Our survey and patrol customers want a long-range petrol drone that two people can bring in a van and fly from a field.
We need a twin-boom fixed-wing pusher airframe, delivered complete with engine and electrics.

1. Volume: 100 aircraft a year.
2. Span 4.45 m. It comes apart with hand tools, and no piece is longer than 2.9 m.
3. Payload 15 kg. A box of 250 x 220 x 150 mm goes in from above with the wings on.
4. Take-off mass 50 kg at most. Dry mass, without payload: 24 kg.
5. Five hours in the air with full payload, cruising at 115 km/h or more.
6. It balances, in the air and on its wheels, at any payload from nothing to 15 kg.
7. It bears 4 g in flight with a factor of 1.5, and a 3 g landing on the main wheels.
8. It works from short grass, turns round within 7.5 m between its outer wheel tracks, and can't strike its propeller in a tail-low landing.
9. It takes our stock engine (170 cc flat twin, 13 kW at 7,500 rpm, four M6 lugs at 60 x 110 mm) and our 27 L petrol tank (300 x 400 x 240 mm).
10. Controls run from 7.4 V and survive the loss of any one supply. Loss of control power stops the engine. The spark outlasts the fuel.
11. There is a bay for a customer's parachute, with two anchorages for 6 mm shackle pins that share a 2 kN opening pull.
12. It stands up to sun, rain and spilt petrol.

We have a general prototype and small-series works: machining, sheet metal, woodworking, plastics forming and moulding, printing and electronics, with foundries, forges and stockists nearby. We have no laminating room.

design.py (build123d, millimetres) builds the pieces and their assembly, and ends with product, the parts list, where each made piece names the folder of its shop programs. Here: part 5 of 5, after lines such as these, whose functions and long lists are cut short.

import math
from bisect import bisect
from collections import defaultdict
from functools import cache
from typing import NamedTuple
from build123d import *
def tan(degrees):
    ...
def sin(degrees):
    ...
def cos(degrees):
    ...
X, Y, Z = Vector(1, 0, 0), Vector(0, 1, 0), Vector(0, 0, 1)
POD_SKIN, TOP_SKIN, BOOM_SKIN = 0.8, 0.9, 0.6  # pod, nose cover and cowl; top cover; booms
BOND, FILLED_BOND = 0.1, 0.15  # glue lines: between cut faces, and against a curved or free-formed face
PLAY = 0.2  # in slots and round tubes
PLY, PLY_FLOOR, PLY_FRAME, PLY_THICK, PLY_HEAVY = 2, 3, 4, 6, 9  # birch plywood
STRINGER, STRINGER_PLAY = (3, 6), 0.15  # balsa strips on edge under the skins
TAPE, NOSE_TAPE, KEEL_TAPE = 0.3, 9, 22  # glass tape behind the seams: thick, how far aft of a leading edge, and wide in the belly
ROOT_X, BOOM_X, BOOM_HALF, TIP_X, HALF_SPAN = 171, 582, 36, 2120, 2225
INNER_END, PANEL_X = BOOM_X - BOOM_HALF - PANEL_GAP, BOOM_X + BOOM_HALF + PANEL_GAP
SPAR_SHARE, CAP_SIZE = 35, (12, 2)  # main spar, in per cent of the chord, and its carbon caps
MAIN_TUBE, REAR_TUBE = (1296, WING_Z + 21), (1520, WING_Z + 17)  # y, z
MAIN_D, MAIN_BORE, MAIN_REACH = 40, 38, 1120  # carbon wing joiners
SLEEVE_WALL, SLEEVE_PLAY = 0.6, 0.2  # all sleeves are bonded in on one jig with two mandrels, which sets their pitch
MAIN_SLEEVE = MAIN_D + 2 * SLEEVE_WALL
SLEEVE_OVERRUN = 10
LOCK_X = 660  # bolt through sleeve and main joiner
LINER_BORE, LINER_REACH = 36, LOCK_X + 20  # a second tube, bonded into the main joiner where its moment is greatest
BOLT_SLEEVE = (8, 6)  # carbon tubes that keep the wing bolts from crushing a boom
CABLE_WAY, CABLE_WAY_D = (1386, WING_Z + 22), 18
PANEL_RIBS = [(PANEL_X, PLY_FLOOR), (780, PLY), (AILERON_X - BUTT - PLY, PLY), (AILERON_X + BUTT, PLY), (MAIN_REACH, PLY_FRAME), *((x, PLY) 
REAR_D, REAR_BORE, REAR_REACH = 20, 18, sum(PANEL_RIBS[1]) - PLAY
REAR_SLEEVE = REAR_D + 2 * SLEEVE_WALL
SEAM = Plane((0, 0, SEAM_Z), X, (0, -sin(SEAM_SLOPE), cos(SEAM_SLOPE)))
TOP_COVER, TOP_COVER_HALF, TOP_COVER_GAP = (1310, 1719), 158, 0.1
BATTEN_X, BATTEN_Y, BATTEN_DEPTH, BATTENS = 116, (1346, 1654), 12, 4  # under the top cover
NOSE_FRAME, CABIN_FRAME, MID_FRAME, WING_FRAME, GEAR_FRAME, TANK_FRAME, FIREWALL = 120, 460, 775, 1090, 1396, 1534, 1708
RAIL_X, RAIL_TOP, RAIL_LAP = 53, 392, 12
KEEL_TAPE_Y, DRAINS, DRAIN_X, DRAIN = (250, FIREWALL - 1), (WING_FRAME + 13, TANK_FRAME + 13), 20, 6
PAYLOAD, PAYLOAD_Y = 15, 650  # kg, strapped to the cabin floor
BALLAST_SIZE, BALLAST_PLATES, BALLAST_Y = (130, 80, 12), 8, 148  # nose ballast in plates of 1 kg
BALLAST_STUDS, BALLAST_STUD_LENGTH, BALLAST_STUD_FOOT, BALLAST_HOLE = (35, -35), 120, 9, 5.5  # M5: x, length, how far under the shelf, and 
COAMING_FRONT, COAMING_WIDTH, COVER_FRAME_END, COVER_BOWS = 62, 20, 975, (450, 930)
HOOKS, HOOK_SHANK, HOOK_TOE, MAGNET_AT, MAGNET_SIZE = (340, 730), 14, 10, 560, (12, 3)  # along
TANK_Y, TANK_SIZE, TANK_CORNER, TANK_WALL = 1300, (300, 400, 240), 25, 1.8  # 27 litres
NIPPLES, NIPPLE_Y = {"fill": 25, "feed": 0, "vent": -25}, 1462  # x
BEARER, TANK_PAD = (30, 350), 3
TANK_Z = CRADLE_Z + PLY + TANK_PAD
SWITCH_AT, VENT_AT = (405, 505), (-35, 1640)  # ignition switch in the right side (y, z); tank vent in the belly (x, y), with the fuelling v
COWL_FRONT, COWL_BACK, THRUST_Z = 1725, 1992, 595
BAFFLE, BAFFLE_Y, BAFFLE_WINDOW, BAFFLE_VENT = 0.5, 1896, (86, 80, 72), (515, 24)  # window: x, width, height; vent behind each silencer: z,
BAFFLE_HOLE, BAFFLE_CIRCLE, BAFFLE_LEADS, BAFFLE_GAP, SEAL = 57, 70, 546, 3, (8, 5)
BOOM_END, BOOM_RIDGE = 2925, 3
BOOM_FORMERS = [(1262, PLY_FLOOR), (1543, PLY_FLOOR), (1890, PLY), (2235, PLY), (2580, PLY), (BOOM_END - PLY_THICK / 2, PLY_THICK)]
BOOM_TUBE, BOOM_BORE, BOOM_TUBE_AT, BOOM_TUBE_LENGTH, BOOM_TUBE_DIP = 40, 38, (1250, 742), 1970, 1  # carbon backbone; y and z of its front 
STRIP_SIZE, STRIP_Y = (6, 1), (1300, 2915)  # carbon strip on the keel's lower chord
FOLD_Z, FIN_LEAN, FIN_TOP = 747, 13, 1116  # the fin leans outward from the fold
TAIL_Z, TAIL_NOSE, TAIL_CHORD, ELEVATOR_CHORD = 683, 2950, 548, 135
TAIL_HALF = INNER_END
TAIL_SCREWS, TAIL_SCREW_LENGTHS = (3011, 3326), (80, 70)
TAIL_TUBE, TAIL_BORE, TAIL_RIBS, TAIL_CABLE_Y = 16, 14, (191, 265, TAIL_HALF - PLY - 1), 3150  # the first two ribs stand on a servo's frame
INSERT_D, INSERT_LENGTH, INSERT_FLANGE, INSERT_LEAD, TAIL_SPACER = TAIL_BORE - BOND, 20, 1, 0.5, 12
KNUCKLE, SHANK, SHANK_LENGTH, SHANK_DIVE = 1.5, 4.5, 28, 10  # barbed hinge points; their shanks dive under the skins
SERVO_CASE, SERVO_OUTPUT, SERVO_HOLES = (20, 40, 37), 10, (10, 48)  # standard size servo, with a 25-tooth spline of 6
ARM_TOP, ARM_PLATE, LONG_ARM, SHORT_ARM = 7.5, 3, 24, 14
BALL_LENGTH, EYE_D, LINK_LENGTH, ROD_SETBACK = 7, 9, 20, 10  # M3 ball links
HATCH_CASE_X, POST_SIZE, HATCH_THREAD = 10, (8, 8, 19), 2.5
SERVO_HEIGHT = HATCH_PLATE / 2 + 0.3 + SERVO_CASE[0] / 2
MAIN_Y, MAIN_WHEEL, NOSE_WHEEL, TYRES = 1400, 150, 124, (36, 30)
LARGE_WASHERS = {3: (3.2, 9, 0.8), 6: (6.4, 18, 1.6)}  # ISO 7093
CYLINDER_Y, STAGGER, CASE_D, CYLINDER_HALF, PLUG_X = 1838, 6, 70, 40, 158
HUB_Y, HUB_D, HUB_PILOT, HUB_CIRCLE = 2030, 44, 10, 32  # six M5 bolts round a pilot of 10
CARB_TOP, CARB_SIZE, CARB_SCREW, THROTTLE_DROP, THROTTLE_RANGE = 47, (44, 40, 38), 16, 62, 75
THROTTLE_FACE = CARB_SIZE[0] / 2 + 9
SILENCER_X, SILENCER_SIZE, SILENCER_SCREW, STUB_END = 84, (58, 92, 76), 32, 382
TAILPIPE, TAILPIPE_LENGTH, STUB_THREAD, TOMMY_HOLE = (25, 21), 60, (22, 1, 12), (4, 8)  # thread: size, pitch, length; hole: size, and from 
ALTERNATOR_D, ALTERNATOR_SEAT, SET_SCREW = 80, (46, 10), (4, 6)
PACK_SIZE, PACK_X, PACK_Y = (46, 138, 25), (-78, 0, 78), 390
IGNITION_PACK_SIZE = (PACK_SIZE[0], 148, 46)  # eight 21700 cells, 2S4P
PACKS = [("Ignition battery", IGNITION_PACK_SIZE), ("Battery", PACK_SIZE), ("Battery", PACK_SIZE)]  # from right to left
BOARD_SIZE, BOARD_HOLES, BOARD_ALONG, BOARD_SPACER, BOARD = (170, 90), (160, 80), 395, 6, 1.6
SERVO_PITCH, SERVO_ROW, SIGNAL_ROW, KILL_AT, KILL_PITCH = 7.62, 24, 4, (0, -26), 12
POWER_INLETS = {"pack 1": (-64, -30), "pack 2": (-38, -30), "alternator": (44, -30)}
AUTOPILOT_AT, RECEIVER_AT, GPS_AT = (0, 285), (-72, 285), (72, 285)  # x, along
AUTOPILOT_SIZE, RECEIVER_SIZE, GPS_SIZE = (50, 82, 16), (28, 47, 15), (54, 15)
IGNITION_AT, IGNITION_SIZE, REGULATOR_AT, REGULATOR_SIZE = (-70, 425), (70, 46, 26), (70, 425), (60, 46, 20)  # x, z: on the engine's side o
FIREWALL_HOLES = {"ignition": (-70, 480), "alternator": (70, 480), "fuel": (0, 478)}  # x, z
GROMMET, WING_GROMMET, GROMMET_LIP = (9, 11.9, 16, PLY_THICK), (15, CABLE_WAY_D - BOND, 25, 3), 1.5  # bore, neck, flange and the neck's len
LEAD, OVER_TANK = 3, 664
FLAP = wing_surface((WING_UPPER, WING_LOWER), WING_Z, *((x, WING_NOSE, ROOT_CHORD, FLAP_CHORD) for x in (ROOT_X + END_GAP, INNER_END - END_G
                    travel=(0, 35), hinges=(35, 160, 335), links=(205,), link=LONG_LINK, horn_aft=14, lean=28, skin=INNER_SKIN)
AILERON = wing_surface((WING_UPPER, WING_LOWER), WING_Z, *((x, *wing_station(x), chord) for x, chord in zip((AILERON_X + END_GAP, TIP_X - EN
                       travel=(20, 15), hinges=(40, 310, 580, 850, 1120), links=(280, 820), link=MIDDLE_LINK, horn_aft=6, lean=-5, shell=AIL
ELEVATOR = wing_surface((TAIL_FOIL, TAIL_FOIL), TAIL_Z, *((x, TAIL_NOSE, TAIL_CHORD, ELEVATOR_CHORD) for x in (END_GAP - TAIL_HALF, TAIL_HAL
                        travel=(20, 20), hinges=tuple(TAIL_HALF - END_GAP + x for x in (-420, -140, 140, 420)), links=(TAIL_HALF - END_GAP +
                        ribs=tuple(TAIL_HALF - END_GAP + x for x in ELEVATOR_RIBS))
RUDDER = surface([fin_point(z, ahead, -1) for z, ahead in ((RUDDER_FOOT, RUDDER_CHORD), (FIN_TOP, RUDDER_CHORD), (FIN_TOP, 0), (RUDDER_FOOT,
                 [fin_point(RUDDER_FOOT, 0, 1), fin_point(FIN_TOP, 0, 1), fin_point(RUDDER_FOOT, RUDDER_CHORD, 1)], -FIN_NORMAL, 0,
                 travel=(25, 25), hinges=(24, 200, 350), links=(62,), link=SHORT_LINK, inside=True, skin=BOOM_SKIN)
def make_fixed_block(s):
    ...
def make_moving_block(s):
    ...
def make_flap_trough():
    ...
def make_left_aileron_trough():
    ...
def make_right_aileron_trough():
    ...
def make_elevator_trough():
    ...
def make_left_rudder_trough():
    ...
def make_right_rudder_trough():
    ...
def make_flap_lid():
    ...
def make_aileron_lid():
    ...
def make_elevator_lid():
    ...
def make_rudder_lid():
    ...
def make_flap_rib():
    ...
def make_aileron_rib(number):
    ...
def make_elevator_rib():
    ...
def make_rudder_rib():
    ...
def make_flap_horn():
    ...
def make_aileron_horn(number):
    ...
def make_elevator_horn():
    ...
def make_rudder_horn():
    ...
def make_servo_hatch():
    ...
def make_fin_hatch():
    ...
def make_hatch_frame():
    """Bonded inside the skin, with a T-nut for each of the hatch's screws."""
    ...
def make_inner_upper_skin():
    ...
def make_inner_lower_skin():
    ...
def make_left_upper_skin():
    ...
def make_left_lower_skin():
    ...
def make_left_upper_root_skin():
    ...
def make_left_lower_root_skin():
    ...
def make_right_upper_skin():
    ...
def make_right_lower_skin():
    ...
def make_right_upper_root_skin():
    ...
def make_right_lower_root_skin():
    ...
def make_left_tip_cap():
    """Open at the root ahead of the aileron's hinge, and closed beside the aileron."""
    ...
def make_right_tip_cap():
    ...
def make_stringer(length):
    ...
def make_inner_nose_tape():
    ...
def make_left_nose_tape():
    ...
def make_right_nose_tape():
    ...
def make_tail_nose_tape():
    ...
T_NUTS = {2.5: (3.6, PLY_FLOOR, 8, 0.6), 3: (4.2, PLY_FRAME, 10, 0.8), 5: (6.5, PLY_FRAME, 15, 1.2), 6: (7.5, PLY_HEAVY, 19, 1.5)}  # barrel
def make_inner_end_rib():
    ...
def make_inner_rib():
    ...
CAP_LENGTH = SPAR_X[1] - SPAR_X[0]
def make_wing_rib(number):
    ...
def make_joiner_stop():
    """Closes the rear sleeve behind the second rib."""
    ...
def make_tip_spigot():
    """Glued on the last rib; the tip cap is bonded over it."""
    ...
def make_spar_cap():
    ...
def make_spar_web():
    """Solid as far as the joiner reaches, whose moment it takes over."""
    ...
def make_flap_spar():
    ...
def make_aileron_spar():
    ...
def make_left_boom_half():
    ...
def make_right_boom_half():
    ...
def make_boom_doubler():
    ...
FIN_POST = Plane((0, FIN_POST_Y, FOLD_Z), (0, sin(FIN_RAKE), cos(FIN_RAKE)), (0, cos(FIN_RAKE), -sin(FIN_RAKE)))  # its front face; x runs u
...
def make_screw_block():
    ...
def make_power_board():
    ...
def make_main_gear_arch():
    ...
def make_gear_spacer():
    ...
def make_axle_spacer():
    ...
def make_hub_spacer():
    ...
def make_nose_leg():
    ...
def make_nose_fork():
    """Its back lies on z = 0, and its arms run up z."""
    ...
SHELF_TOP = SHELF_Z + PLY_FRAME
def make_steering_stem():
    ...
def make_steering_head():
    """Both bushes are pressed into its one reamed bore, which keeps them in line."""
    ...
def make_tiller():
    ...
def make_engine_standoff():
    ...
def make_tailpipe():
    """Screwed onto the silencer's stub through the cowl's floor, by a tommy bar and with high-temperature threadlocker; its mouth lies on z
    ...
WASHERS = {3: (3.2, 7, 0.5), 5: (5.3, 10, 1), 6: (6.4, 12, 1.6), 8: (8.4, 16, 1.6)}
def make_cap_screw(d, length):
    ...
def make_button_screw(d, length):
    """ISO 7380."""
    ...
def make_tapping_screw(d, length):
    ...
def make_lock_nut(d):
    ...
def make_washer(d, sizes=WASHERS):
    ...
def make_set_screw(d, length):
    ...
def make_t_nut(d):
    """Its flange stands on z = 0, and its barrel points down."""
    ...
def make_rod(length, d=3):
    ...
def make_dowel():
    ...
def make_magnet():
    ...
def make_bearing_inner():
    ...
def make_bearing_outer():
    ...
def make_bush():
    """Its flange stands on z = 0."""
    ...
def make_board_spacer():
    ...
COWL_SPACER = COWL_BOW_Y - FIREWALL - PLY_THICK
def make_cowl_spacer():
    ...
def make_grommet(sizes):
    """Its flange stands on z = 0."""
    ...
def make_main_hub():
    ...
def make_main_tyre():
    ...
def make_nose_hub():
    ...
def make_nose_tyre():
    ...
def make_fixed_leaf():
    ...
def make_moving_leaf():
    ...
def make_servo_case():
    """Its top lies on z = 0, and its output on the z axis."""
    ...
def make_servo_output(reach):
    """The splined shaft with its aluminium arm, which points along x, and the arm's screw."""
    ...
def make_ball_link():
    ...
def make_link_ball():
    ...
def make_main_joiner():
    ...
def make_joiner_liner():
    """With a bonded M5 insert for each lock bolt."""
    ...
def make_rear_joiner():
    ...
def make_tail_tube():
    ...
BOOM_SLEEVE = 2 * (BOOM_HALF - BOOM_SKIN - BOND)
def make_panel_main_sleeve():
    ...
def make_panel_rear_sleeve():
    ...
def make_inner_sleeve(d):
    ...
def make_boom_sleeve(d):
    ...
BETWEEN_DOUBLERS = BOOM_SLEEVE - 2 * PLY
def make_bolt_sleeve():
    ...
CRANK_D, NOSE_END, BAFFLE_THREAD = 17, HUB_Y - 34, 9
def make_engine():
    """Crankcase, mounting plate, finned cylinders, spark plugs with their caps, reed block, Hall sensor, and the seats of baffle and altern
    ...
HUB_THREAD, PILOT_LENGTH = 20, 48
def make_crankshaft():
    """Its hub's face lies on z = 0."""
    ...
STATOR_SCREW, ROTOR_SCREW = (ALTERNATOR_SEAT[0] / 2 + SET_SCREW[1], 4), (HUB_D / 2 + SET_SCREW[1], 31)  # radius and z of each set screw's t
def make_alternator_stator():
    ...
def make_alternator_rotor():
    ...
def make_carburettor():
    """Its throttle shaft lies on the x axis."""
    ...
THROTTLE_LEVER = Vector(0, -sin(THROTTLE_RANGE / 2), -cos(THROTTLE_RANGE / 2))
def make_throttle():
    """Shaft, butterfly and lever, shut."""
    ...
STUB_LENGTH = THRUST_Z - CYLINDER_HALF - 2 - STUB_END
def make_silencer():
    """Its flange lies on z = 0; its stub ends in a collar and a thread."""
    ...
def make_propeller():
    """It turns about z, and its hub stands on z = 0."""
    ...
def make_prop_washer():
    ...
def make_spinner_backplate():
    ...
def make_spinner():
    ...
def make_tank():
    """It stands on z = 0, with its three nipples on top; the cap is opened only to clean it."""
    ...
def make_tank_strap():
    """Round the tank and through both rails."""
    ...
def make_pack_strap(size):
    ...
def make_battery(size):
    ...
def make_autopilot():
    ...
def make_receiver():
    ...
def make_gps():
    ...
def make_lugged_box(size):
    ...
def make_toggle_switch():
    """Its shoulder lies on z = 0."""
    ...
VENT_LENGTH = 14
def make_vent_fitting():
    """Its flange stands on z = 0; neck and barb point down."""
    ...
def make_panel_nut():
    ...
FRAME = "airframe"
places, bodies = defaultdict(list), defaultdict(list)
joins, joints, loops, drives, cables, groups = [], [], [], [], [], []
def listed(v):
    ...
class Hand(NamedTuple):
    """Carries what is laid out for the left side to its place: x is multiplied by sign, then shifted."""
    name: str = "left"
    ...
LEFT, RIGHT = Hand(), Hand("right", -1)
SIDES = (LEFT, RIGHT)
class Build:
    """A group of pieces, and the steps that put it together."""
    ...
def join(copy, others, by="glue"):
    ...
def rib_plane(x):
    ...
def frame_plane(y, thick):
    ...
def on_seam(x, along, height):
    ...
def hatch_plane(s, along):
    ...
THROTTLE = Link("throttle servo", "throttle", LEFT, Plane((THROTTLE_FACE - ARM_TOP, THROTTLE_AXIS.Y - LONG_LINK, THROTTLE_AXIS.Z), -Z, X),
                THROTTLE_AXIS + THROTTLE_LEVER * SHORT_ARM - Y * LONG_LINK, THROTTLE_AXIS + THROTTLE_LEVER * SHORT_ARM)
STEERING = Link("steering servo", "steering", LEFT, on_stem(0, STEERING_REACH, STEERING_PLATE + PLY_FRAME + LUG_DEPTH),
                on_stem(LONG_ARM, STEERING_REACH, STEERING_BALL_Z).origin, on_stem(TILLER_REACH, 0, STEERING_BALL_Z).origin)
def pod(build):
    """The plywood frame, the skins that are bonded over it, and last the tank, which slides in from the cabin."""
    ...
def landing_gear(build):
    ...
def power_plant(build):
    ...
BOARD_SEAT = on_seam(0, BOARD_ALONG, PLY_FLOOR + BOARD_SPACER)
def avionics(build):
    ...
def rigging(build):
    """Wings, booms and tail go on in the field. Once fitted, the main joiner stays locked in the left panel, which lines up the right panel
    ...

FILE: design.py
def ballast(build):
    """Goes in through the coaming, last; the nuts run down the studs onto as many plates as the payload leaves to carry."""
    for k in range(BALLAST_PLATES):
        build.put("Ballast plate", Plane((0, BALLAST_Y, SHELF_TOP + k * BALLAST_SIZE[2])))
    top = SHELF_TOP + BALLAST_PLATES * BALLAST_SIZE[2]
    for x in BALLAST_STUDS:
        build.put("Washer M5", Plane((x, BALLAST_Y, top)), travel=20)
        build.put("Lock nut M5", Plane((x, BALLAST_Y, top + WASHERS[5][2])), travel=20)


def covers(build, magnets):
    top = Build("top cover")
    skin = top.put("Top cover")
    sides = [top.on(hand).put("Side batten", rib_plane(BATTEN_X), -Z, 40, [skin], thick=PLY) for hand in SIDES]
    for y in spaced(BATTEN_Y[0] + PLY, BATTEN_Y[1] - PLY, BATTENS - 1):
        under = crown(y, TOP_COVER_GAP - BOND)
        top.put("Cross batten", Plane(under.origin + under.y_dir * PLY / 2, X, -under.y_dir), -Z, 40, [skin, *sides])
    build.take(top, Z, 60)
    build.screws("Button screw M3x8", [face.offset(TOP_COVER_GAP + TOP_SKIN + FILLED_BOND) for face in top_seats()])
    cover = Build("nose cover")
    frame = cover.put("Cover frame", SEAM.offset(BOND))
    for at in HOOKS:
        for x, along in on_rim(at):
            cover.put("Cover hook", Plane(SEAM.from_local_coords((x - PLY_FRAME / 2, along, 0)), SEAM.y_dir, X), -SEAM.z_dir, 30, [frame])
    for (x, along), mate in zip(on_rim(MAGNET_AT), magnets):
        join(cover.put("Magnet", on_seam(x, along, BOND), travel=20, to=[frame]), [mate], "magnet")
    bows = [cover.put(f"Cover bow {k + 1}", frame_plane(y, PLY_FLOOR), SEAM.z_dir, 50, [frame]) for k, y in enumerate(COVER_BOWS)]
    cover.put("Nose cover", SEAM, travel=250, to=[frame, *bows])
    build.take(cover, SEAM.z_dir * tan(1.5) - SEAM.y_dir, HOOK_TOE + 2, [SEAM.z_dir * 250])
    build.screws("Button screw M3x8", [Plane(face.origin, X, cover_tab_plane().z_dir).offset(BOND / 2) for face in cover_seats()])


def lay_out():
    build = Build("aircraft")
    magnets = pod(build)
    landing_gear(build)
    power_plant(build)
    avionics(build)
    rigging(build)
    ballast(build)
    covers(build, magnets)
    return groups + build.steps


# ================================================================ Cables and hoses
def run(d, finish, points):
    """A cable through points of the airframe, heading at each midway between the legs that meet there."""
    points = [Vector(p) for p in points]
    legs = [(b - a).normalized() for a, b in zip(points, points[1:])]
    ways = [legs[0], *((a + b).normalized() for a, b in zip(legs, legs[1:])), legs[-1]]
    cables.append({"d": d, "finish": finish, "through": [[FRAME, listed(p), listed(way)] for p, way in zip(points, ways)]})


def plug(x, y, height=9):
    """The two points by which a lead leaves a socket on the power board."""
    return [BOARD_SEAT.from_local_coords((x, y, BOARD + lift)) for lift in (height, height + 20)]


def servo_socket(number):
    return (6.5 - number) * SERVO_PITCH, SERVO_ROW


def servo_inlet(s, along, hand):
    plate = hatch_plane(s, along)
    return [hand.at(plate.from_local_coords((HATCH_CASE_X - SERVO_CASE[2] + 5, -SERVO_CASE[1] / 2 - back, SERVO_HEIGHT + 3))) for back in (12 if s.inside else 22, 0)]


def in_bundle(lane):
    """y and z of one of the five leads in the wing."""
    return CABLE_WAY[0] + 2.2 * lane, CABLE_WAY[1] + (1.5 if lane % 2 else -1.5)


def to_the_tank(x, z=OVER_TANK):
    """From the board along the top of the cabin's side, clear of a payload 220 wide, and over the tank."""
    side, aisle = (x + math.copysign(out, x) for out in (60, 35))
    return [(side, 505, z - 68), (side, 560, z - 68), (side, 790, z - 50), (aisle, 930, z - 18), (x, WING_FRAME + 20, z), (x, 1320, z)]


def behind_tank(x, z):
    return [(x, TANK_FRAME - 17, 625), (x, TANK_FRAME - 17, z + 40), (x, TANK_FRAME + 26, z)]


def servo_leads():
    way_y, way_z = CABLE_WAY
    for hand in SIDES:
        def trunk(number, lane, end_x):
            """From the board over the tank, out through the root rib and along the wing behind the main joiner."""
            (y, z), x = in_bundle(lane), 85 - 3.3 * lane
            socket = servo_socket(number if hand is LEFT else 13 - number)
            return plug(*socket) + [hand.at(p) for p in (*to_the_tank(x), (x + 25, y - 6, z - 10), (150, y, z), (ROOT_X, y, z), (200, y, z), (end_x - 12, y, z), (end_x, y, z))]

        def down_the_boom(lane):
            """Under the tube and the sleeves, through the formers' slots."""
            x, z = BOOM_X - 14 + 1.7 * lane, FIN_LEAD_Z
            return [hand.at(p) for p in ((x, way_y + 35, way_z - 6), (x, REAR_TUBE[0], z), (x, 1700, z), (x, 2850, z), (x, BOOM_END + 20, z), (x, TAIL_SCREWS[0], z - 3))]

        flap_hand = Hand(hand.name, 1, 0 if hand is LEFT else -ROOT_X - INNER_END)
        flap = servo_inlet(FLAP, FLAP.links[0], flap_hand)
        run(LEAD, "black rubber", trunk(1, -2, abs(flap[0].X) - 28) + flap)
        for number, lane, along in ((2, 0, AILERON.links[0]), (3, -1, AILERON.links[1])):
            inlet = servo_inlet(AILERON, along, hand)
            panel = [hand.at((PANEL_X + 40, *in_bundle(lane))), hand.at((abs(inlet[0].X) - 35, way_y + 3.3 * lane, way_z - 10))]
            run(LEAD, "black rubber", trunk(number, lane, INNER_END - 20) + panel + inlet)
        tail = [hand.at(p) for p in ((BOOM_X - 16, TAIL_CABLE_Y - 45, TAIL_Z - 6), (TAIL_HALF + 11, TAIL_CABLE_Y, TAIL_Z), (TAIL_HALF + 2, TAIL_CABLE_Y, TAIL_Z), (TAIL_HALF - 30, TAIL_CABLE_Y, TAIL_Z), (TAIL_RIBS[1] - 30, TAIL_CABLE_Y + 15, TAIL_Z))]
        run(LEAD, "black rubber", trunk(4, 2, INNER_END + 8) + down_the_boom(-1) + tail + servo_inlet(ELEVATOR, ELEVATOR.links[0], hand))
        in_boom = Hand(hand.name, hand.sign, hand.sign * BOOM_X)
        eye = Vector(FIN_LEAD_AT[0], post_y(FIN_LEAD_Z), FIN_LEAD_Z)
        fin = [in_boom.at(p) for p in (eye - Y * 60 + Z * 6, eye - FIN_POST.z_dir * 8, eye + FIN_POST.z_dir * 10, eye + Y * 50 + Z * 10, (*FIN_LEAD_AT, FOLD_Z - 15), (*FIN_LEAD_AT, FOLD_Z + 10))]
        run(LEAD, "black rubber", trunk(5, 1, INNER_END + 8) + down_the_boom(1) + fin + servo_inlet(RUDDER, RUDDER.links[0], in_boom))

    steering = [STEERING.case.from_local_coords((0, SERVO_OUTPUT + back, up)) for back, up in ((18, 8), (0, -3))]
    run(LEAD, "black rubber", plug(*servo_socket(6)) + [(70, 415, 604), (125, 385, 580), (125, 350, 520), (60, 312, 492), (20, 298, 462), (8, 302, 432)] + steering)
    front = THROTTLE.case.from_local_coords((0, -SERVO_OUTPUT - SERVO_CASE[1] / 2, 5 - SERVO_CASE[2]))
    run(LEAD, "black rubber", plug(*servo_socket(7)) + to_the_tank(-55) + [(-55, 1490, OVER_TANK), *behind_tank(-55, 528), front - Y * 25, front])

def supply_leads():
    def through_wall(name):
        x, z = FIREWALL_HOLES[name]
        return [(x, FIREWALL + y, z) for y in (-12, PLY_THICK / 2, PLY_THICK + 6)]

    def on_box(at, size, x, depth):
        """The two points by which a lead enters the top of a box on the firewall."""
        return [Vector(at[0] + x, FIREWALL + PLY_THICK + depth, at[1] + size[1] / 2 + up) for up in (14, 0)]

    def through_baffle(x):
        return [(x, BAFFLE_Y + y, BAFFLE_LEADS) for y in (-12, 0, 14)]

    packs = [Vector(x, PACK_Y + size[1] / 2, SHELF_TOP + size[2] / 2) for x, (_, size) in zip(PACK_X, PACKS)]
    lugs = [switch_seat().from_local_coords((along, 0, -depth)) for along in (-4, 4) for depth in (17, 42)]
    run(4, "red rubber", [packs[0], packs[0] + Y * 20, (-100, 490, 495), (-112, 440, SWITCH_AT[1]), lugs[3], lugs[2]])
    starts = [[lugs[0], lugs[1]], *([pack, pack + Y * 25, (pack.X - 40, 505, 492 + 12 * k), (-100, 470, 518 + 6 * k)] for k, pack in enumerate(packs[1:]))]
    sockets = [plug(KILL_AT[0] + KILL_PITCH / 2, KILL_AT[1]), plug(*POWER_INLETS["pack 1"], 11), plug(*POWER_INLETS["pack 2"], 11)]
    for k, (start, socket) in enumerate(zip(starts, sockets)):
        y = 372 + 16 * k
        run(6 if k else 4, "red rubber", [*start, (-125, y + 8, 540), (-122, y, 590), socket[1] + Vector(-22, 0, 22 - 4 * k), *socket[::-1]])
    for d, socket, x, name, box in ((4, plug(KILL_AT[0] - KILL_PITCH / 2, KILL_AT[1]), -68, "ignition", on_box(IGNITION_AT, IGNITION_SIZE, 0, 20)),
                                    (6, plug(*POWER_INLETS["alternator"], 11), 68, "alternator", on_box(REGULATOR_AT, REGULATOR_SIZE, 0, 16))):
        run(d, "red rubber", [*socket, (x * 0.8, 410, 612), *to_the_tank(x), (x, 1490, OVER_TANK), *behind_tank(x, FIREWALL_HOLES[name][1]), *through_wall(name), *box])

    for side, across in ((1, [(0, 1768, 436), (110, 1760, 455)]), (-1, [(-122, 1764, 450)])):
        outlet, cap = Vector(IGNITION_AT[0] + side * 20, FIREWALL + PLY_THICK + IGNITION_SIZE[2], IGNITION_AT[1]), Vector(side * (PLUG_X - 10), exhaust_at(side)[1] - 8, THRUST_Z)
        run(7, "grey rubber", [outlet, outlet + Y * 16, *across, (side * 138, 1768, 505), cap - Y * 35 - Z * 12, cap])
    sensor = Vector(0, NOSE_END - 33, THRUST_Z - HUB_D / 2 - 6)
    run(LEAD, "black rubber", [*on_box(IGNITION_AT, IGNITION_SIZE, 24, 13)[::-1], (-40, 1800, 495), (-34, 1858, 515), *through_baffle(-2.6), sensor - Y * 25 - Z * 4, sensor])
    stator = Vector(18, NOSE_END - 2, THRUST_Z - 30)
    run(5, "black rubber", [*on_box(REGULATOR_AT, REGULATOR_SIZE, -20, 10)[::-1], (40, 1790, 485), (28, 1852, 498), *through_baffle(1.6), stator - Y * 30 - Z * 4, stator])

    def hose(name, z):
        nipple = Vector(NIPPLES[name], NIPPLE_Y, TANK_Z + TANK_SIZE[2] + 8)
        return [nipple, nipple + Z * 10, nipple + Vector(0, 24, 24), *behind_tank(nipple.X, z)]

    carb = Vector(0, CYLINDER_Y - CARB_SIZE[1] / 2 - 7, THROTTLE_AXIS.Z - 12)
    run(6, "#d8c23a rubber", [*hose("feed", FIREWALL_HOLES["fuel"][1]), *through_wall("fuel"), carb - Y * 25, carb])
    for name, face in (("vent", vent_seat()), ("fill", flipped(vent_seat()))):
        barb = [face.offset(-depth).origin for depth in (VENT_LENGTH + 25, VENT_LENGTH)]
        run(6, "#d8c23a rubber", [*hose(name, 445), barb[0] + Vector(0, -25, 32), *barb])

    height, aft = PLY_FLOOR + 8, AUTOPILOT_AT[1] + AUTOPILOT_SIZE[1] / 2
    run(5, "grey rubber", [SEAM.from_local_coords(p) for p in ((0, aft, height), (0, aft + 14, height + 8), (18, aft + 45, height + 38))] + plug(0, SIGNAL_ROW)[::-1])
    for (x, along), half in ((RECEIVER_AT, RECEIVER_SIZE[0] / 2), (GPS_AT, GPS_SIZE[0] / 2)):
        run(LEAD, "black rubber", [SEAM.from_local_coords((math.copysign(at, x), along, height)) for at in (abs(x) - half, AUTOPILOT_SIZE[0] / 2)])


# ================================================================ The aircraft
def copies(name, piece):
    return [place * piece for place in places[name]]


if __name__ == "__main__":
    order = lay_out()
    servo_leads()
    supply_leads()
    assembly = Compound(children=[
        *copies("Left hull", make_left_hull()),  # Left hull
        *copies("Right hull", make_right_hull()),  # Right hull
        *copies("Deck", make_deck()),  # Deck
        *copies("Nose cover", make_nose_cover()),  # Nose cover
        *copies("Top cover", make_top_cover()),  # Top cover
        *copies("Cowl", make_cowl()),  # Cowl
        *copies("Keel rail", make_keel_rail()),  # Keel rail
        *copies("Gear plate", make_gear_plate()),  # Gear plate
        *copies("Nose frame", make_nose_frame()),  # Nose frame
        *copies("Cabin frame", make_cabin_frame()),  # Cabin frame
        *copies("Mid frame", make_mid_frame()),  # Mid frame
        *copies("Wing frame", make_wing_frame()),  # Wing frame
        *copies("Gear frame", make_gear_frame()),  # Gear frame
        *copies("Tank frame", make_tank_frame()),  # Tank frame
        *copies("Firewall", make_firewall()),  # Firewall
        *copies("Engine pad", make_engine_pad()),  # Engine pad
        *copies("Root rib", make_root_rib()),  # Root rib
        *copies("Side tie 1", make_side_tie(1)),  # Side tie 1
        *copies("Side tie 2", make_side_tie(2)),  # Side tie 2
        *copies("Keel tape", make_keel_tape()),  # Keel tape
        *copies("Tank bearer", make_tank_bearer()),  # Tank bearer
        *copies("Tank pad", make_tank_pad()),  # Tank pad
        *copies("Cabin floor", make_cabin_floor()),  # Cabin floor
        *copies("Parachute bay floor", make_bay_floor()),  # Parachute bay floor
        *copies("Throttle bracket", make_throttle_bracket()),  # Throttle bracket
        *copies("Servo nut plate", make_servo_nut_plate()),  # Servo nut plate
        *copies("Anchor plate", make_anchor_plate()),  # Anchor plate
        *copies("Cooling baffle", make_cooling_baffle()),  # Cooling baffle
        *copies("Baffle seal", make_baffle_seal()),  # Baffle seal
        *copies("Cowl liner", make_cowl_liner()),  # Cowl liner
        *copies("Cowl bow", make_cowl_bow()),  # Cowl bow
        *copies("Cowl block", make_cowl_block()),  # Cowl block
        *copies("Cowl pad", make_cowl_pad()),  # Cowl pad
        *copies("Bush plate", make_bush_plate()),  # Bush plate
        *copies("Steering plate", make_steering_plate()),  # Steering plate
        *copies("Nose shelf", make_nose_shelf()),  # Nose shelf
        *copies("Ballast plate", make_ballast_plate()),  # Ballast plate
        *copies("Coaming", make_coaming()),  # Coaming
        *copies("Screw block", make_screw_block()),  # Screw block
        *copies("Side batten", make_side_batten()),  # Side batten
        *copies("Cross batten", make_cross_batten()),  # Cross batten
        *copies("Cover tab", make_cover_tab()),  # Cover tab
        *copies("Cover frame", make_cover_frame()),  # Cover frame
        *copies("Cover hook", make_cover_hook()),  # Cover hook
        *copies("Cover bow 1", make_cover_bow(1)),  # Cover bow 1
        *copies("Cover bow 2", make_cover_bow(2)),  # Cover bow 2
        *copies("Avionics tray", make_avionics_tray()),  # Avionics tray
        *copies("Power board", make_power_board()),  # Power board
        *copies("Inner wing upper skin", make_inner_upper_skin()),  # Inner wing upper skin
        *copies("Inner wing lower skin", make_inner_lower_skin()),  # Inner wing lower skin
        *copies("Inner wing end rib", make_inner_end_rib()),  # Inner wing end rib
        *copies("Inner wing rib", make_inner_rib()),  # Inner wing rib
        *copies("Flap spar", make_flap_spar()),  # Flap spar
        *copies("Flap trough", make_flap_trough()),  # Flap trough
        *copies("Flap lid", make_flap_lid()),  # Flap lid
        *copies("Flap rib", make_flap_rib()),  # Flap rib
        *copies("Flap horn", make_flap_horn()),  # Flap horn
        *copies("Left upper skin", make_left_upper_skin()),  # Left upper skin
        *copies("Left lower skin", make_left_lower_skin()),  # Left lower skin
        *copies("Left upper root skin", make_left_upper_root_skin()),  # Left upper root skin
        *copies("Left lower root skin", make_left_lower_root_skin()),  # Left lower root skin
        *copies("Left tip cap", make_left_tip_cap()),  # Left tip cap
        *copies("Left aileron trough", make_left_aileron_trough()),  # Left aileron trough
        *copies("Right upper skin", make_right_upper_skin()),  # Right upper skin
        *copies("Right lower skin", make_right_lower_skin()),  # Right lower skin
        *copies("Right upper root skin", make_right_upper_root_skin()),  # Right upper root skin
        *copies("Right lower root skin", make_right_lower_root_skin()),  # Right lower root skin
        *copies("Right tip cap", make_right_tip_cap()),  # Right tip cap
        *copies("Right aileron trough", make_right_aileron_trough()),  # Right aileron trough
        *copies("Wing rib 1", make_wing_rib(1)),  # Wing rib 1
        *copies("Wing rib 2", make_wing_rib(2)),  # Wing rib 2
        *copies("Wing rib 3", make_wing_rib(3)),  # Wing rib 3
        *copies("Wing rib 4", make_wing_rib(4)),  # Wing rib 4
        *copies("Wing rib 5", make_wing_rib(5)),  # Wing rib 5
        *copies("Wing rib 6", make_wing_rib(6)),  # Wing rib 6
        *copies("Wing rib 7", make_wing_rib(7)),  # Wing rib 7
        *copies("Wing rib 8", make_wing_rib(8)),  # Wing rib 8
        *copies("Wing rib 9", make_wing_rib(9)),  # Wing rib 9
        *copies("Wing rib 10", make_wing_rib(10)),  # Wing rib 10
        *copies("Wing rib 11", make_wing_rib(11)),  # Wing rib 11
        *copies("Wing rib 12", make_wing_rib(12)),  # Wing rib 12
        *copies("Tip spigot", make_tip_spigot()),  # Tip spigot
        *copies("Joiner stop", make_joiner_stop()),  # Joiner stop
        *copies("Spar cap", make_spar_cap()),  # Spar cap
        *copies("Spar web", make_spar_web()),  # Spar web
        *copies("Aileron spar", make_aileron_spar()),  # Aileron spar
        *copies("Aileron lid", make_aileron_lid()),  # Aileron lid
        *copies("Aileron rib 1", make_aileron_rib(1)),  # Aileron rib 1
        *copies("Aileron rib 2", make_aileron_rib(2)),  # Aileron rib 2
        *copies("Aileron horn 1", make_aileron_horn(1)),  # Aileron horn 1
        *copies("Aileron horn 2", make_aileron_horn(2)),  # Aileron horn 2
        *copies("Hatch frame", make_hatch_frame()),  # Hatch frame
        *copies("Servo hatch", make_servo_hatch()),  # Servo hatch
        *copies("Left boom half", make_left_boom_half()),  # Left boom half
        *copies("Right boom half", make_right_boom_half()),  # Right boom half
        *copies("Boom keel", make_boom_keel()),  # Boom keel
        *copies("Boom tube", make_boom_tube()),  # Boom tube
        *copies("Boom plug", make_boom_plug()),  # Boom plug
        *copies("Boom spine", make_boom_spine()),  # Boom spine
        *copies("Boom strip", make_boom_strip()),  # Boom strip
        *copies("Boom doubler", make_boom_doubler()),  # Boom doubler
        *copies("Boom former 1", make_boom_former(1)),  # Boom former 1
        *copies("Boom former 2", make_boom_former(2)),  # Boom former 2
        *copies("Boom former 3", make_boom_former(3)),  # Boom former 3
        *copies("Boom former 4", make_boom_former(4)),  # Boom former 4
        *copies("Boom former 5", make_boom_former(5)),  # Boom former 5
        *copies("Boom former 6", make_boom_former(6)),  # Boom former 6
        *copies("Left outer tail cone", make_left_outer_cone()),  # Left outer tail cone
        *copies("Left inner tail cone", make_left_inner_cone()),  # Left inner tail cone
        *copies("Left outer fin skin", make_left_outer_fin()),  # Left outer fin skin
        *copies("Left inner fin skin", make_left_inner_fin()),  # Left inner fin skin
        *copies("Left rudder trough", make_left_rudder_trough()),  # Left rudder trough
        *copies("Right outer tail cone", make_right_outer_cone()),  # Right outer tail cone
        *copies("Right inner tail cone", make_right_inner_cone()),  # Right inner tail cone
        *copies("Right outer fin skin", make_right_outer_fin()),  # Right outer fin skin
        *copies("Right inner fin skin", make_right_inner_fin()),  # Right inner fin skin
        *copies("Right rudder trough", make_right_rudder_trough()),  # Right rudder trough
        *copies("Fin root rib", make_fin_root_rib()),  # Fin root rib
        *copies("Fin nose rib", make_fin_nose_rib()),  # Fin nose rib
        *copies("Fin rib 1", make_fin_rib(1)),  # Fin rib 1
        *copies("Fin rib 2", make_fin_rib(2)),  # Fin rib 2
        *copies("Fin post", make_fin_post()),  # Fin post
        *copies("Fin spar", make_fin_spar()),  # Fin spar
        *copies("Fin hatch", make_fin_hatch()),  # Fin hatch
        *copies("Rudder lid", make_rudder_lid()),  # Rudder lid
        *copies("Rudder rib", make_rudder_rib()),  # Rudder rib
        *copies("Rudder horn", make_rudder_horn()),  # Rudder horn
        *copies("Tail spacer 1", make_tail_spacer(1)),  # Tail spacer 1
        *copies("Tail spacer 2", make_tail_spacer(2)),  # Tail spacer 2
        *copies("Tailplane upper skin", make_tailplane_upper_skin()),  # Tailplane upper skin
        *copies("Tailplane lower skin", make_tailplane_lower_skin()),  # Tailplane lower skin
        *copies("Tailplane rib", make_tailplane_rib()),  # Tailplane rib
        *copies("Tailplane servo rib", make_tailplane_servo_rib()),  # Tailplane servo rib
        *copies("Tail insert", make_tail_insert()),  # Tail insert
        *copies("Elevator spar", make_elevator_spar()),  # Elevator spar
        *copies("Elevator trough", make_elevator_trough()),  # Elevator trough
        *copies("Elevator lid", make_elevator_lid()),  # Elevator lid
        *copies("Elevator rib", make_elevator_rib()),  # Elevator rib
        *copies("Elevator horn", make_elevator_horn()),  # Elevator horn
        *copies("Flap fixed block", make_fixed_block(FLAP)),  # Flap fixed block
        *copies("Flap moving block", make_moving_block(FLAP)),  # Flap moving block
        *copies("Aileron fixed block", make_fixed_block(AILERON)),  # Aileron fixed block
        *copies("Aileron moving block", make_moving_block(AILERON)),  # Aileron moving block
        *copies("Elevator fixed block", make_fixed_block(ELEVATOR)),  # Elevator fixed block
        *copies("Elevator moving block", make_moving_block(ELEVATOR)),  # Elevator moving block
        *copies("Rudder fixed block", make_fixed_block(RUDDER)),  # Rudder fixed block
        *copies("Rudder moving block", make_moving_block(RUDDER)),  # Rudder moving block
        *copies("Stringer 142", make_stringer(142)),  # Stringer 142
        *copies("Stringer 274", make_stringer(274)),  # Stringer 274
        *copies("Stringer 330", make_stringer(330)),  # Stringer 330
        *copies("Stringer 365", make_stringer(365)),  # Stringer 365
        *copies("Stringer 377", make_stringer(377)),  # Stringer 377
        *copies("Stringer 459", make_stringer(459)),  # Stringer 459
        *copies("Stringer 545", make_stringer(545)),  # Stringer 545
        *copies("Stringer 1088", make_stringer(1088)),  # Stringer 1088
        *copies("Stringer 1495", make_stringer(1495)),  # Stringer 1495
        *copies("Inner nose tape", make_inner_nose_tape()),  # Inner nose tape
        *copies("Left nose tape", make_left_nose_tape()),  # Left nose tape
        *copies("Right nose tape", make_right_nose_tape()),  # Right nose tape
        *copies("Tail nose tape", make_tail_nose_tape()),  # Tail nose tape
        *copies("Main gear arch", make_main_gear_arch()),  # Main gear arch
        *copies("Gear spacer", make_gear_spacer()),  # Gear spacer
        *copies("Axle spacer", make_axle_spacer()),  # Axle spacer
        *copies("Hub spacer", make_hub_spacer()),  # Hub spacer
        *copies("Nose leg", make_nose_leg()),  # Nose leg
        *copies("Nose fork", make_nose_fork()),  # Nose fork
        *copies("Steering stem", make_steering_stem()),  # Steering stem
        *copies("Steering head", make_steering_head()),  # Steering head
        *copies("Tiller", make_tiller()),  # Tiller
        *copies("Engine standoff", make_engine_standoff()),  # Engine standoff
        *copies("Tailpipe", make_tailpipe()),  # Tailpipe
        *copies("Main joiner", make_main_joiner()),  # Main joiner
        *copies("Joiner liner", make_joiner_liner()),  # Joiner liner
        *copies("Rear joiner", make_rear_joiner()),  # Rear joiner
        *copies("Tailplane tube", make_tail_tube()),  # Tailplane tube
        *copies("Panel main sleeve", make_panel_main_sleeve()),  # Panel main sleeve
        *copies("Panel rear sleeve", make_panel_rear_sleeve()),  # Panel rear sleeve
        *copies("Inner main sleeve", make_inner_sleeve(MAIN_D)),  # Inner main sleeve
        *copies("Inner rear sleeve", make_inner_sleeve(REAR_D)),  # Inner rear sleeve
        *copies("Boom main sleeve", make_boom_sleeve(MAIN_D)),  # Boom main sleeve
        *copies("Boom rear sleeve", make_boom_sleeve(REAR_D)),  # Boom rear sleeve
        *copies("Bolt sleeve", make_bolt_sleeve()),  # Bolt sleeve
        *copies("Servo", make_servo_case()),  # Servo
        *copies("Long servo arm", make_servo_output(LONG_ARM)),  # Long servo arm
        *copies("Short servo arm", make_servo_output(SHORT_ARM)),  # Short servo arm
        *copies("Ball link", make_ball_link()),  # Ball link
        *copies("Link ball", make_link_ball()),  # Link ball
        *copies("Pushrod M3x50", make_rod(50)),  # Pushrod M3x50
        *copies("Pushrod M3x80", make_rod(80)),  # Pushrod M3x80
        *copies("Pushrod M3x160", make_rod(160)),  # Pushrod M3x160
        *copies("Fixed hinge leaf", make_fixed_leaf()),  # Fixed hinge leaf
        *copies("Moving hinge leaf", make_moving_leaf()),  # Moving hinge leaf
        *copies("Main wheel hub", make_main_hub()),  # Main wheel hub
        *copies("Main tyre", make_main_tyre()),  # Main tyre
        *copies("Nose wheel hub", make_nose_hub()),  # Nose wheel hub
        *copies("Nose tyre", make_nose_tyre()),  # Nose tyre
        *copies("Bearing inner ring", make_bearing_inner()),  # Bearing inner ring
        *copies("Bearing outer ring", make_bearing_outer()),  # Bearing outer ring
        *copies("Steering bush", make_bush()),  # Steering bush
        *copies("Engine", make_engine()),  # Engine
        *copies("Crankshaft", make_crankshaft()),  # Crankshaft
        *copies("Carburettor", make_carburettor()),  # Carburettor
        *copies("Throttle", make_throttle()),  # Throttle
        *copies("Silencer", make_silencer()),  # Silencer
        *copies("Alternator stator", make_alternator_stator()),  # Alternator stator
        *copies("Alternator rotor", make_alternator_rotor()),  # Alternator rotor
        *copies("Propeller", make_propeller()),  # Propeller
        *copies("Propeller washer", make_prop_washer()),  # Propeller washer
        *copies("Spinner backplate", make_spinner_backplate()),  # Spinner backplate
        *copies("Spinner", make_spinner()),  # Spinner
        *copies("Fuel tank", make_tank()),  # Fuel tank
        *copies("Tank strap", make_tank_strap()),  # Tank strap
        *copies("Ignition box", make_lugged_box(IGNITION_SIZE)),  # Ignition box
        *copies("Regulator", make_lugged_box(REGULATOR_SIZE)),  # Regulator
        *copies("Battery", make_battery(PACK_SIZE)),  # Battery
        *copies("Battery strap", make_pack_strap(PACK_SIZE)),  # Battery strap
        *copies("Ignition battery", make_battery(IGNITION_PACK_SIZE)),  # Ignition battery
        *copies("Ignition battery strap", make_pack_strap(IGNITION_PACK_SIZE)),  # Ignition battery strap
        *copies("Toggle switch", make_toggle_switch()),  # Toggle switch
        *copies("Vent fitting", make_vent_fitting()),  # Vent fitting
        *copies("Fuelling valve", make_vent_fitting()),  # Fuelling valve
        *copies("Panel nut", make_panel_nut()),  # Panel nut
        *copies("Autopilot", make_autopilot()),  # Autopilot
        *copies("Receiver", make_receiver()),  # Receiver
        *copies("Satellite antenna", make_gps()),  # Satellite antenna
        *copies("Board spacer", make_board_spacer()),  # Board spacer
        *copies("Cowl spacer", make_cowl_spacer()),  # Cowl spacer
        *copies("Grommet", make_grommet(GROMMET)),  # Grommet
        *copies("Wing grommet", make_grommet(WING_GROMMET)),  # Wing grommet
        *copies("Magnet", make_magnet()),  # Magnet
        *copies("Dowel 3x14", make_dowel()),  # Dowel 3x14
        *copies("Ballast stud", make_rod(BALLAST_STUD_LENGTH, 5)),  # Ballast stud
        *copies("Screw M3x10", make_cap_screw(3, 10)),  # Screw M3x10
        *copies("Screw M3x16", make_cap_screw(3, 16)),  # Screw M3x16
        *copies("Screw M3x25", make_cap_screw(3, 25)),  # Screw M3x25
        *copies("Screw M5x12", make_cap_screw(5, 12)),  # Screw M5x12
        *copies("Screw M5x16", make_cap_screw(5, 16)),  # Screw M5x16
        *copies("Screw M5x50", make_cap_screw(5, 50)),  # Screw M5x50
        *copies("Screw M5x70", make_cap_screw(5, 70)),  # Screw M5x70
        *copies("Screw M5x80", make_cap_screw(5, 80)),  # Screw M5x80
        *copies("Screw M5x90", make_cap_screw(5, 90)),  # Screw M5x90
        *copies("Screw M5x100", make_cap_screw(5, 100)),  # Screw M5x100
        *copies("Screw M6x25", make_cap_screw(6, 25)),  # Screw M6x25
        *copies("Screw M6x30", make_cap_screw(6, 30)),  # Screw M6x30
        *copies("Screw M6x80", make_cap_screw(6, 80)),  # Screw M6x80
        *copies("Screw M8x65", make_cap_screw(8, 65)),  # Screw M8x65
        *copies("Screw M8x70", make_cap_screw(8, 70)),  # Screw M8x70
        *copies("Button screw M2.5x6", make_button_screw(2.5, 6)),  # Button screw M2.5x6
        *copies("Button screw M3x8", make_button_screw(3, 8)),  # Button screw M3x8
        *copies("Button screw M3x12", make_button_screw(3, 12)),  # Button screw M3x12
        *copies("Tapping screw 2.9x9.5", make_tapping_screw(2.9, 9.5)),  # Tapping screw 2.9x9.5
        *copies("Set screw M4x6", make_set_screw(*SET_SCREW)),  # Set screw M4x6
        *copies("Large washer M3", make_washer(3, LARGE_WASHERS)),  # Large washer M3
        *copies("Large washer M6", make_washer(6, LARGE_WASHERS)),  # Large washer M6
        *copies("Washer M3", make_washer(3)),  # Washer M3
        *copies("Washer M5", make_washer(5)),  # Washer M5
        *copies("Washer M6", make_washer(6)),  # Washer M6
        *copies("Lock nut M3", make_lock_nut(3)),  # Lock nut M3
        *copies("Lock nut M5", make_lock_nut(5)),  # Lock nut M5
        *copies("Lock nut M8", make_lock_nut(8)),  # Lock nut M8
        *copies("T-nut M2.5", make_t_nut(2.5)),  # T-nut M2.5
        *copies("T-nut M3", make_t_nut(3)),  # T-nut M3
        *copies("T-nut M5", make_t_nut(5)),  # T-nut M5
        *copies("T-nut M6", make_t_nut(6)),  # T-nut M6
    ])

    def made(material, finish, *names):
        return {name: {"folder": name.lower().replace(" ", "_"), "material": material, "finish": finish} for name in names}

    def both(*names):
        return [f"{side} {name}" for side in ("Left", "Right") for name in names]

    def numbered(name, count):
        return [f"{name} {k + 1}" for k in range(count)]

    def bought(name, material, finish, grams, *threads):
        return {"bought": name, "material": material, "finish": finish, "grams": grams, **({"threads": list(threads)} if threads else {})}

    def tapped(d, start, way, depth, male=False, pitch=None):
        return {"male": male, "d": d, "pitch": pitch or {2.5: 0.45, 3: 0.5, 4: 0.7, 5: 0.8, 6: 1}[d], "from": listed(Vector(start)), "to": listed(Vector(start) + way * depth)}

    def carbon_strip(wide, thick, length):
        return bought(f"carbon fibre flat bar {wide} x {thick} x {length:.0f}", "carbon fibre", "black plastic", round(wide * thick * length * 0.0015))

    def carbon_tube(outside, bore, length, *threads):
        return bought(f"carbon fibre tube {outside:g} x {bore:g} x {length:.0f}" + " with M5 inserts" * bool(threads), "carbon fibre", "black plastic", round(math.pi / 4 * (outside**2 - bore**2) * length * 0.0015), *threads)

    def glass_tape(wide, length):
        return bought(f"woven glass tape {wide} x {length:.0f}, laid in epoxy", "glass fibre", "#d9dcc8 plastic", round(wide * TAPE * length * 0.0016))

    NOSE_TAPE_WIDTH = 30
    BODY_GREY, WING_GREY = "#bcc7cd paint", "#c3cadb paint"
    SERVO = "digital servo 7.4 V 2.5 A, standard size, steel gears 300:1, 3.5 N m"
    ENGINE = "two-stroke petrol motor, 170 cc flat twin, 13 kW at 7500 rpm"
    CARB, HINGE, BALL_LINK = "diaphragm carburettor with return spring", f"barbed nylon hinge point {SHANK} mm with steel pin", "ball link M3, nylon"
    SPINNER, WHEELS = "aluminium spinner 122 mm with backplate", (f"wheel {MAIN_WHEEL} x {TYRES[0]}", f"wheel {NOSE_WHEEL} x {TYRES[1]}")

    product = {
        "name": "Twin-boom pusher drone, 4.45 m span",
        "yearly": 100,
        "pieces": {
            **made("ASA", BODY_GREY, "Deck", "Nose cover", "Top cover", "Cowl", "Fin hatch", *both("hull", "boom half", "outer tail cone", "inner tail cone", "outer fin skin", "inner fin skin")),
            **made("ASA", BODY_GREY, *both("tip cap")),
            **made("ASA", WING_GREY, "Inner wing upper skin", "Inner wing lower skin", "Tailplane upper skin", "Tailplane lower skin", "Flap trough", "Elevator trough", "Flap lid", "Aileron lid", "Elevator lid", "Rudder lid",
                   "Servo hatch", *both("upper skin", "lower skin", "upper root skin", "lower root skin", "aileron trough", "rudder trough")),
            **made("plywood", "plywood", "Keel rail", "Gear plate", "Nose frame", "Cabin frame", "Mid frame", "Wing frame", "Gear frame", "Tank frame", "Firewall", "Engine pad", "Root rib", *numbered("Side tie", 2), "Tank bearer",
                   "Cabin floor", "Parachute bay floor", "Throttle bracket", "Cowl bow", "Cowl block", "Side batten", "Cross batten", "Cover tab",
                   "Bush plate", "Steering plate", "Nose shelf", "Coaming", "Screw block", "Cover frame", "Cover hook", *numbered("Cover bow", 2), "Avionics tray", "Inner wing end rib", "Inner wing rib", "Flap spar", "Flap rib",
                   *numbered("Wing rib", len(PANEL_RIBS)), "Tip spigot", "Joiner stop", "Spar web", "Aileron spar", *numbered("Aileron rib", 2), "Hatch frame", "Boom keel", "Boom doubler", *numbered("Boom former", len(BOOM_FORMERS)),
                   "Boom spine", "Fin post", "Fin nose rib", "Fin root rib", *numbered("Fin rib", 2), "Rudder rib", "Tailplane rib", "Tailplane servo rib", "Elevator spar", "Elevator rib"),
            **made("spruce", "spruce", "Boom plug", *(f"{kind} {end} block" for kind in ("Flap", "Aileron", "Elevator", "Rudder") for end in ("fixed", "moving"))),
            **made("plywood", "dark grey paint", "Fin spar"),
            **made("ASA", "dark grey paint", "Cowl pad"),
            **made("aluminium 5052-H32", "aluminium", "Cooling baffle"),
            **made("aluminium 6061-T6", "aluminium", "Flap horn", *numbered("Aileron horn", 2), "Elevator horn", "Rudder horn", *numbered("Tail spacer", 2), "Tail insert", "Gear spacer", "Axle spacer", "Hub spacer",
                   "Servo nut plate", "Anchor plate", "Steering head", "Tiller", "Engine standoff", "Nose leg", "Nose fork"),
            "Tailpipe": {**made("aluminium 6061-T6", "aluminium", "Tailpipe")["Tailpipe"], "threads": [tapped(STUB_THREAD[0], (0, 0, TAILPIPE_LENGTH), -Z, STUB_THREAD[2] + 3, pitch=STUB_THREAD[1])]},
            **made("aluminium 7075-T6", "aluminium", "Steering stem", "Main gear arch"),
            **made("stainless steel 304", "stainless steel", "Ballast plate"),
            **made("FR4", "green plastic", "Power board"),
            **{name: bought(f"balsa strip {STRINGER[0]} x {STRINGER[1]} x {length}", "balsa", "pine", round(math.prod(STRINGER) * length * 0.00016, 1))
               for name in places if name.startswith("Stringer") for length in [int(name.split()[1])]},
            "Inner nose tape": glass_tape(NOSE_TAPE_WIDTH, INNER_END - ROOT_X),
            **{name: glass_tape(NOSE_TAPE_WIDTH, TIP_X - PANEL_X) for name in both("nose tape")},
            "Tail nose tape": glass_tape(NOSE_TAPE_WIDTH, 2 * TAIL_HALF),
            "Keel tape": glass_tape(KEEL_TAPE, KEEL_TAPE_Y[1] - KEEL_TAPE_Y[0]),
            "Boom tube": carbon_tube(BOOM_TUBE, BOOM_BORE, BOOM_TUBE_LENGTH),
            "Spar cap": carbon_strip(*CAP_SIZE, CAP_LENGTH),
            "Boom strip": carbon_strip(*STRIP_SIZE, STRIP_Y[1] - STRIP_Y[0]),
            "Main joiner": carbon_tube(MAIN_D, MAIN_BORE, 2 * MAIN_REACH),
            "Joiner liner": carbon_tube(MAIN_BORE, LINER_BORE, 2 * LINER_REACH, *(tapped(5, (x, 0, -MAIN_BORE / 2), Z, 14) for x in (LOCK_X, -LOCK_X))),
            "Rear joiner": carbon_tube(REAR_D, REAR_BORE, 2 * REAR_REACH),
            "Tailplane tube": carbon_tube(TAIL_TUBE, TAIL_BORE, 2 * (TAIL_HALF - INSERT_FLANGE)),
            "Panel main sleeve": carbon_tube(MAIN_SLEEVE, MAIN_D + SLEEVE_PLAY, MAIN_REACH + SLEEVE_OVERRUN - PANEL_X),
            "Panel rear sleeve": carbon_tube(REAR_SLEEVE, REAR_D + SLEEVE_PLAY, REAR_REACH - PANEL_X),
            "Inner main sleeve": carbon_tube(MAIN_SLEEVE, MAIN_D + SLEEVE_PLAY, INNER_END - ROOT_X),
            "Inner rear sleeve": carbon_tube(REAR_SLEEVE, REAR_D + SLEEVE_PLAY, INNER_END - ROOT_X),
            "Boom main sleeve": carbon_tube(MAIN_SLEEVE, MAIN_D + SLEEVE_PLAY, BOOM_SLEEVE),
            "Boom rear sleeve": carbon_tube(REAR_SLEEVE, REAR_D + SLEEVE_PLAY, BOOM_SLEEVE),
            "Bolt sleeve": carbon_tube(*BOLT_SLEEVE, BETWEEN_DOUBLERS),
            "Servo": bought(SERVO, "PA6-GF30", "black plastic", 68),
            "Long servo arm": bought(SERVO, "aluminium", "aluminium", 6, tapped(3, (LONG_ARM, 0, ARM_TOP), -Z, ARM_PLATE)),
            "Short servo arm": bought(SERVO, "aluminium", "aluminium", 5, tapped(3, (SHORT_ARM, 0, ARM_TOP), -Z, ARM_PLATE)),
            "Ball link": bought(BALL_LINK, "PA6", "black plastic", 1, tapped(3, (LINK_LENGTH, 0, 0), -X, LINK_LENGTH - ROD_SETBACK + 2)),
            "Link ball": bought(BALL_LINK, "brass", "brass", 1),
            **{name: {"bought": name.replace("Pushrod", "ROD")} for name in places if name.startswith("Pushrod")},
            "Fixed hinge leaf": bought(HINGE, "PA6", "#40444a plastic", 0.6),
            "Moving hinge leaf": bought(HINGE, "PA6", "#40444a plastic", 0.5),
            "Main wheel hub": bought(WHEELS[0], "PA6-GF30", "black plastic", 85),
            "Main tyre": bought(WHEELS[0], "polyurethane foam", "#55585c rubber", 125),
            "Nose wheel hub": bought(WHEELS[1], "PA6-GF30", "#c9bfa2 plastic", 70),
            "Nose tyre": bought(WHEELS[1], "polyurethane foam", "black rubber", 70),
            "Bearing inner ring": {"bought": "BEARING 608"},
            "Bearing outer ring": {"bought": "BEARING 608"},
            "Steering bush": bought("flanged bush 12 x 16 x 12", "sintered bronze", "bronze", 11),
            "Engine": bought(ENGINE, "aluminium", "aluminium", 3000, *(tapped(5, (exhaust_at(side)[0], exhaust_at(side)[1] + y, THRUST_Z - CYLINDER_HALF - 2), Z, 16) for side in (1, -1) for y in (SILENCER_SCREW, -SILENCER_SCREW)),
                             *(tapped(5, (way * CARB_SCREW, CYLINDER_Y + way * (2 - CARB_SCREW), THRUST_Z - CARB_TOP), Z, 16) for way in (1, -1)),
                             *(tapped(3, (x, BAFFLE_Y, z), -Y, BAFFLE_THREAD) for x, z in baffle_screws())),
            "Crankshaft": bought(ENGINE, "steel", "steel", 900, *(tapped(5, (HUB_CIRCLE / 2 * cos(turn), HUB_CIRCLE / 2 * sin(turn), 0), -Z, HUB_THREAD) for turn in range(0, 360, 60)), tapped(5, (0, 0, PILOT_LENGTH), -Z, HUB_THREAD)),
            "Carburettor": bought(CARB, "aluminium", "aluminium", 150),
            "Throttle": bought(CARB, "brass", "brass", 15, tapped(3, X * THROTTLE_FACE + THROTTLE_LEVER * SHORT_ARM, -X, ARM_PLATE)),
            "Silencer": bought("side silencer for a 170 cc twin, stub M22x1", "aluminium", "aluminium", 240, tapped(STUB_THREAD[0], (0, 0, -STUB_LENGTH), Z, STUB_THREAD[2], male=True, pitch=STUB_THREAD[1])),
            **{f"Alternator {name}": bought("permanent-magnet ring alternator for the propeller hub, three-phase, 200 W from 4000 rpm", "steel", "blackened steel", grams, tapped(SET_SCREW[0], (radius, 0, z), -X, SET_SCREW[1]))
               for name, grams, (radius, z) in (("stator", 150, STATOR_SCREW), ("rotor", 90, ROTOR_SCREW))},
            "Regulator": bought("rectifier and switching regulator with screw terminals, 8.4 V 20 A", "aluminium", "aluminium", 80),
            "Cowl liner": {**bought("self-adhesive aluminised glass cloth 0.3, cut from the roll", "glass fibre", "aluminium", 48), "flexible": True},
            "Baffle seal": bought(f"self-adhesive silicone sponge strip {SEAL[0]} x {SEAL[1]}", "silicone", "#b5452e rubber", 12),
            "Propeller": bought("pusher propeller 28 x 16 inch", "beech", "#b9803f paint", 330),
            "Propeller washer": bought("propeller washer, six M5 on a circle of 32", "aluminium", "aluminium", 20),
            "Spinner backplate": bought(SPINNER, "aluminium", "polished aluminium", 90),
            "Spinner": bought(SPINNER, "aluminium", "polished aluminium", 130),
            "Fuel tank": bought("petrol tank 27 L with cap, felt clunk filter, and fill and vent nipples", "HDPE", "#e8e6da plastic", 950),
            "Tank pad": bought(f"self-adhesive NBR sponge strip {BEARER[0]} x {TANK_PAD}", "rubber NBR", "black rubber", 5),
            "Tank strap": {**bought("webbing strap 20 mm with buckle", "fabric", "black fabric", 30), "flexible": True},
            "Ignition box": bought("electronic twin ignition 7.4 V 1 A", "aluminium", "aluminium", 190),
            "Battery": bought("lithium polymer battery pack 7.4 V 5 Ah with protection circuit and thermistor", "plastic", "#23408c plastic", 280),
            "Battery strap": {**bought("hook-and-loop strap 20 mm", "fabric", "black fabric", 4), "flexible": True},
            "Ignition battery": bought("lithium-ion battery pack 7.4 V 20 Ah with protection circuit and thermistor", "plastic", "#23408c plastic", 590),
            "Ignition battery strap": {**bought("hook-and-loop strap 20 mm", "fabric", "black fabric", 5), "flexible": True},
            "Toggle switch": bought("miniature toggle switch 5 A", "steel", "chrome", 6, tapped(6, (0, 0, 0), Z, 8, male=True, pitch=0.75)),
            "Vent fitting": bought("bulkhead fitting M6x0.75 with a barb for 3 mm hose", "brass", "brass", 2, tapped(6, (0, 0, 0), -Z, 5, male=True, pitch=0.75)),
            "Fuelling valve": bought("self-closing fuelling valve M6x0.75 with a barb for 3 mm hose", "brass", "brass", 2, tapped(6, (0, 0, 0), -Z, 5, male=True, pitch=0.75)),
            "Panel nut": bought("panel nut M6x0.75", "brass", "chrome", 0.5, tapped(6, (0, 0, 0), Z, 2, pitch=0.75)),
            "Autopilot": bought("autopilot with inertial unit and barometer, 14 outputs, 7.4 V 0.3 A", "plastic", "black plastic", 40),
            "Receiver": bought("radio receiver and telemetry link 2.4 GHz, 5 V 0.1 A", "plastic", "black plastic", 18),
            "Satellite antenna": bought("satellite receiver with compass, 5 V 0.1 A", "plastic", "black plastic", 32),
            "Board spacer": bought("nylon spacer 6 x 3.2 x 6", "PA6", "white plastic", 0.2),
            "Cowl spacer": bought(f"nylon spacer 8 x 3.2 x {COWL_SPACER}", "PA6", "white plastic", 0.6),
            **{f"Large washer M{d}": bought(f"large washer ISO 7093 for M{d}", "steel", "zinc steel", grams) for d, grams in ((3, 0.35), (6, 2.8))},
            **{name: bought(f"flanged rubber grommet {sizes[0]} x {sizes[1]:.0f} x {sizes[3]}", "rubber", "black rubber", grams) for name, sizes, grams in (("Grommet", GROMMET, 0.7), ("Wing grommet", WING_GROMMET, 0.8))},
            "Magnet": {"bought": "MAGNET 12x3"},
            "Dowel 3x14": {"bought": "ISO2338 3x14"},
            "Ballast stud": {"bought": f"ROD M5x{BALLAST_STUD_LENGTH}"},
            **{name: {"bought": name.replace(kind, standard)} for name in places for kind, standard in
               (("Screw M", "ISO4762 M"), ("Button screw", "ISO7380"), ("Tapping screw", "TAPPING"), ("Set screw", "ISO4026"), ("Washer", "ISO7089"), ("Lock nut", "ISO10511")) if name.startswith(kind)},
            **{f"T-nut M{d}": bought(f"T-nut M{d}", "steel", "zinc steel", grams, tapped(d, (0, 0, T_NUTS[d][3]), -Z, T_NUTS[d][1] + T_NUTS[d][3] - PLAY)) for d, grams in ((2.5, 0.4), (3, 0.7), (5, 2), (6, 4))},
        },
        "bodies": dict(bodies),
        # Every machine screw that has no lock nut is set with medium threadlocker.
        "joins": joins,
        "joints": sorted(joints, key=lambda joint: joint["on"] != FRAME),
        "loops": loops,
        "drives": drives,
        "rolls": {"along": [0, -1, 0], "wheels": [["left wheel", "Main tyre-1"], ["right wheel", "Main tyre-2"], ["nose wheel", "Nose tyre-1"]]},
        # It flies. With the cabin empty it carries all eight ballast plates, and stands on its three wheels. One plate comes off for each 1.75 kg of payload,
        # and none is left at the full payload, so that the centre of gravity stays between 25 and 33% of the mean chord. The tank lies on the centre of gravity.
        "balances": True,
        "tools": [{"on": "Cabin floor-1", "at": [0, PAYLOAD_Y, RAIL_TOP + PLY_FLOOR], "payload_kg": PAYLOAD}],
        # Servo rail, 7.4 V nominal, 12 A in flight and 30 A with all servos stalled: the alternator feeds it at 8.4 V through its regulator while the engine runs;
        #   batteries 1 and 2 take the peaks, and fly it for 45 minutes without. Each of the three comes in by an XT60 plug, a 30 A fuse and an ideal diode
        #   on the power board, so that any may fail; the autopilot reads which one feeds it from the rail's voltage. Pulling the packs' plugs switches it off.
        #   Each servo socket has a resettable fuse of 2.6 A, so that a chafed lead costs one servo.
        #   Servo sockets 1 to 5 (left) and 12 to 8 (right): flap, inner and outer aileron servo, elevator, rudder; 6: steering; 7: throttle.
        # Avionics, 7.4 V, 0.5 A: from the servo rail by the signal cable to the autopilot, which gives 5 V to receiver and satellite antenna.
        # Ignition rail, 7.4 V, 1 A: the ignition battery, which outlasts a full tank, through the hand switch, a 2 A fuse and the board's optically isolated kill switch,
        #   to the ignition box; from there two high-tension leads run to the spark plugs, and one lead to the Hall sensor. Without the autopilot's signal the spark is cut.
        # Fuel: one hose from the tank to the carburettor. It is pumped in by a second from the valve in the belly, until the scales under the loaded aircraft show 50 kg;
        #   a full tank would be too heavy to fly. The third leads to the vent beside the valve.
        "cables": cables,
        "order": order,
        "show": [
            {"move": {"left aileron": 20, "right aileron": -15, "left rudder": -25, "right rudder": 25, "steering": 25, "elevator": -20, "propeller": 360}, "seconds": 1.2},
            {"move": {"left aileron": -15, "right aileron": 20, "left rudder": 25, "right rudder": -25, "steering": -25, "elevator": 20, "propeller": 900}, "seconds": 1.4},
            {"move": {"left aileron": 0, "right aileron": 0, "left rudder": 0, "right rudder": 0, "steering": 0, "elevator": 0, "left flap": -35, "right flap": -35, "throttle": THROTTLE_RANGE, "propeller": 1800}, "seconds": 1.4},
            {"move": {"roll": 1500, "elevator": 15, "left flap": -15, "right flap": -15, "propeller": 4320}, "seconds": 2.5, "steady": True},
        ],
        "spec": {"size": [2 * HALF_SPAN, None, None], "grams": 24000, "volts": 7.4},
    }
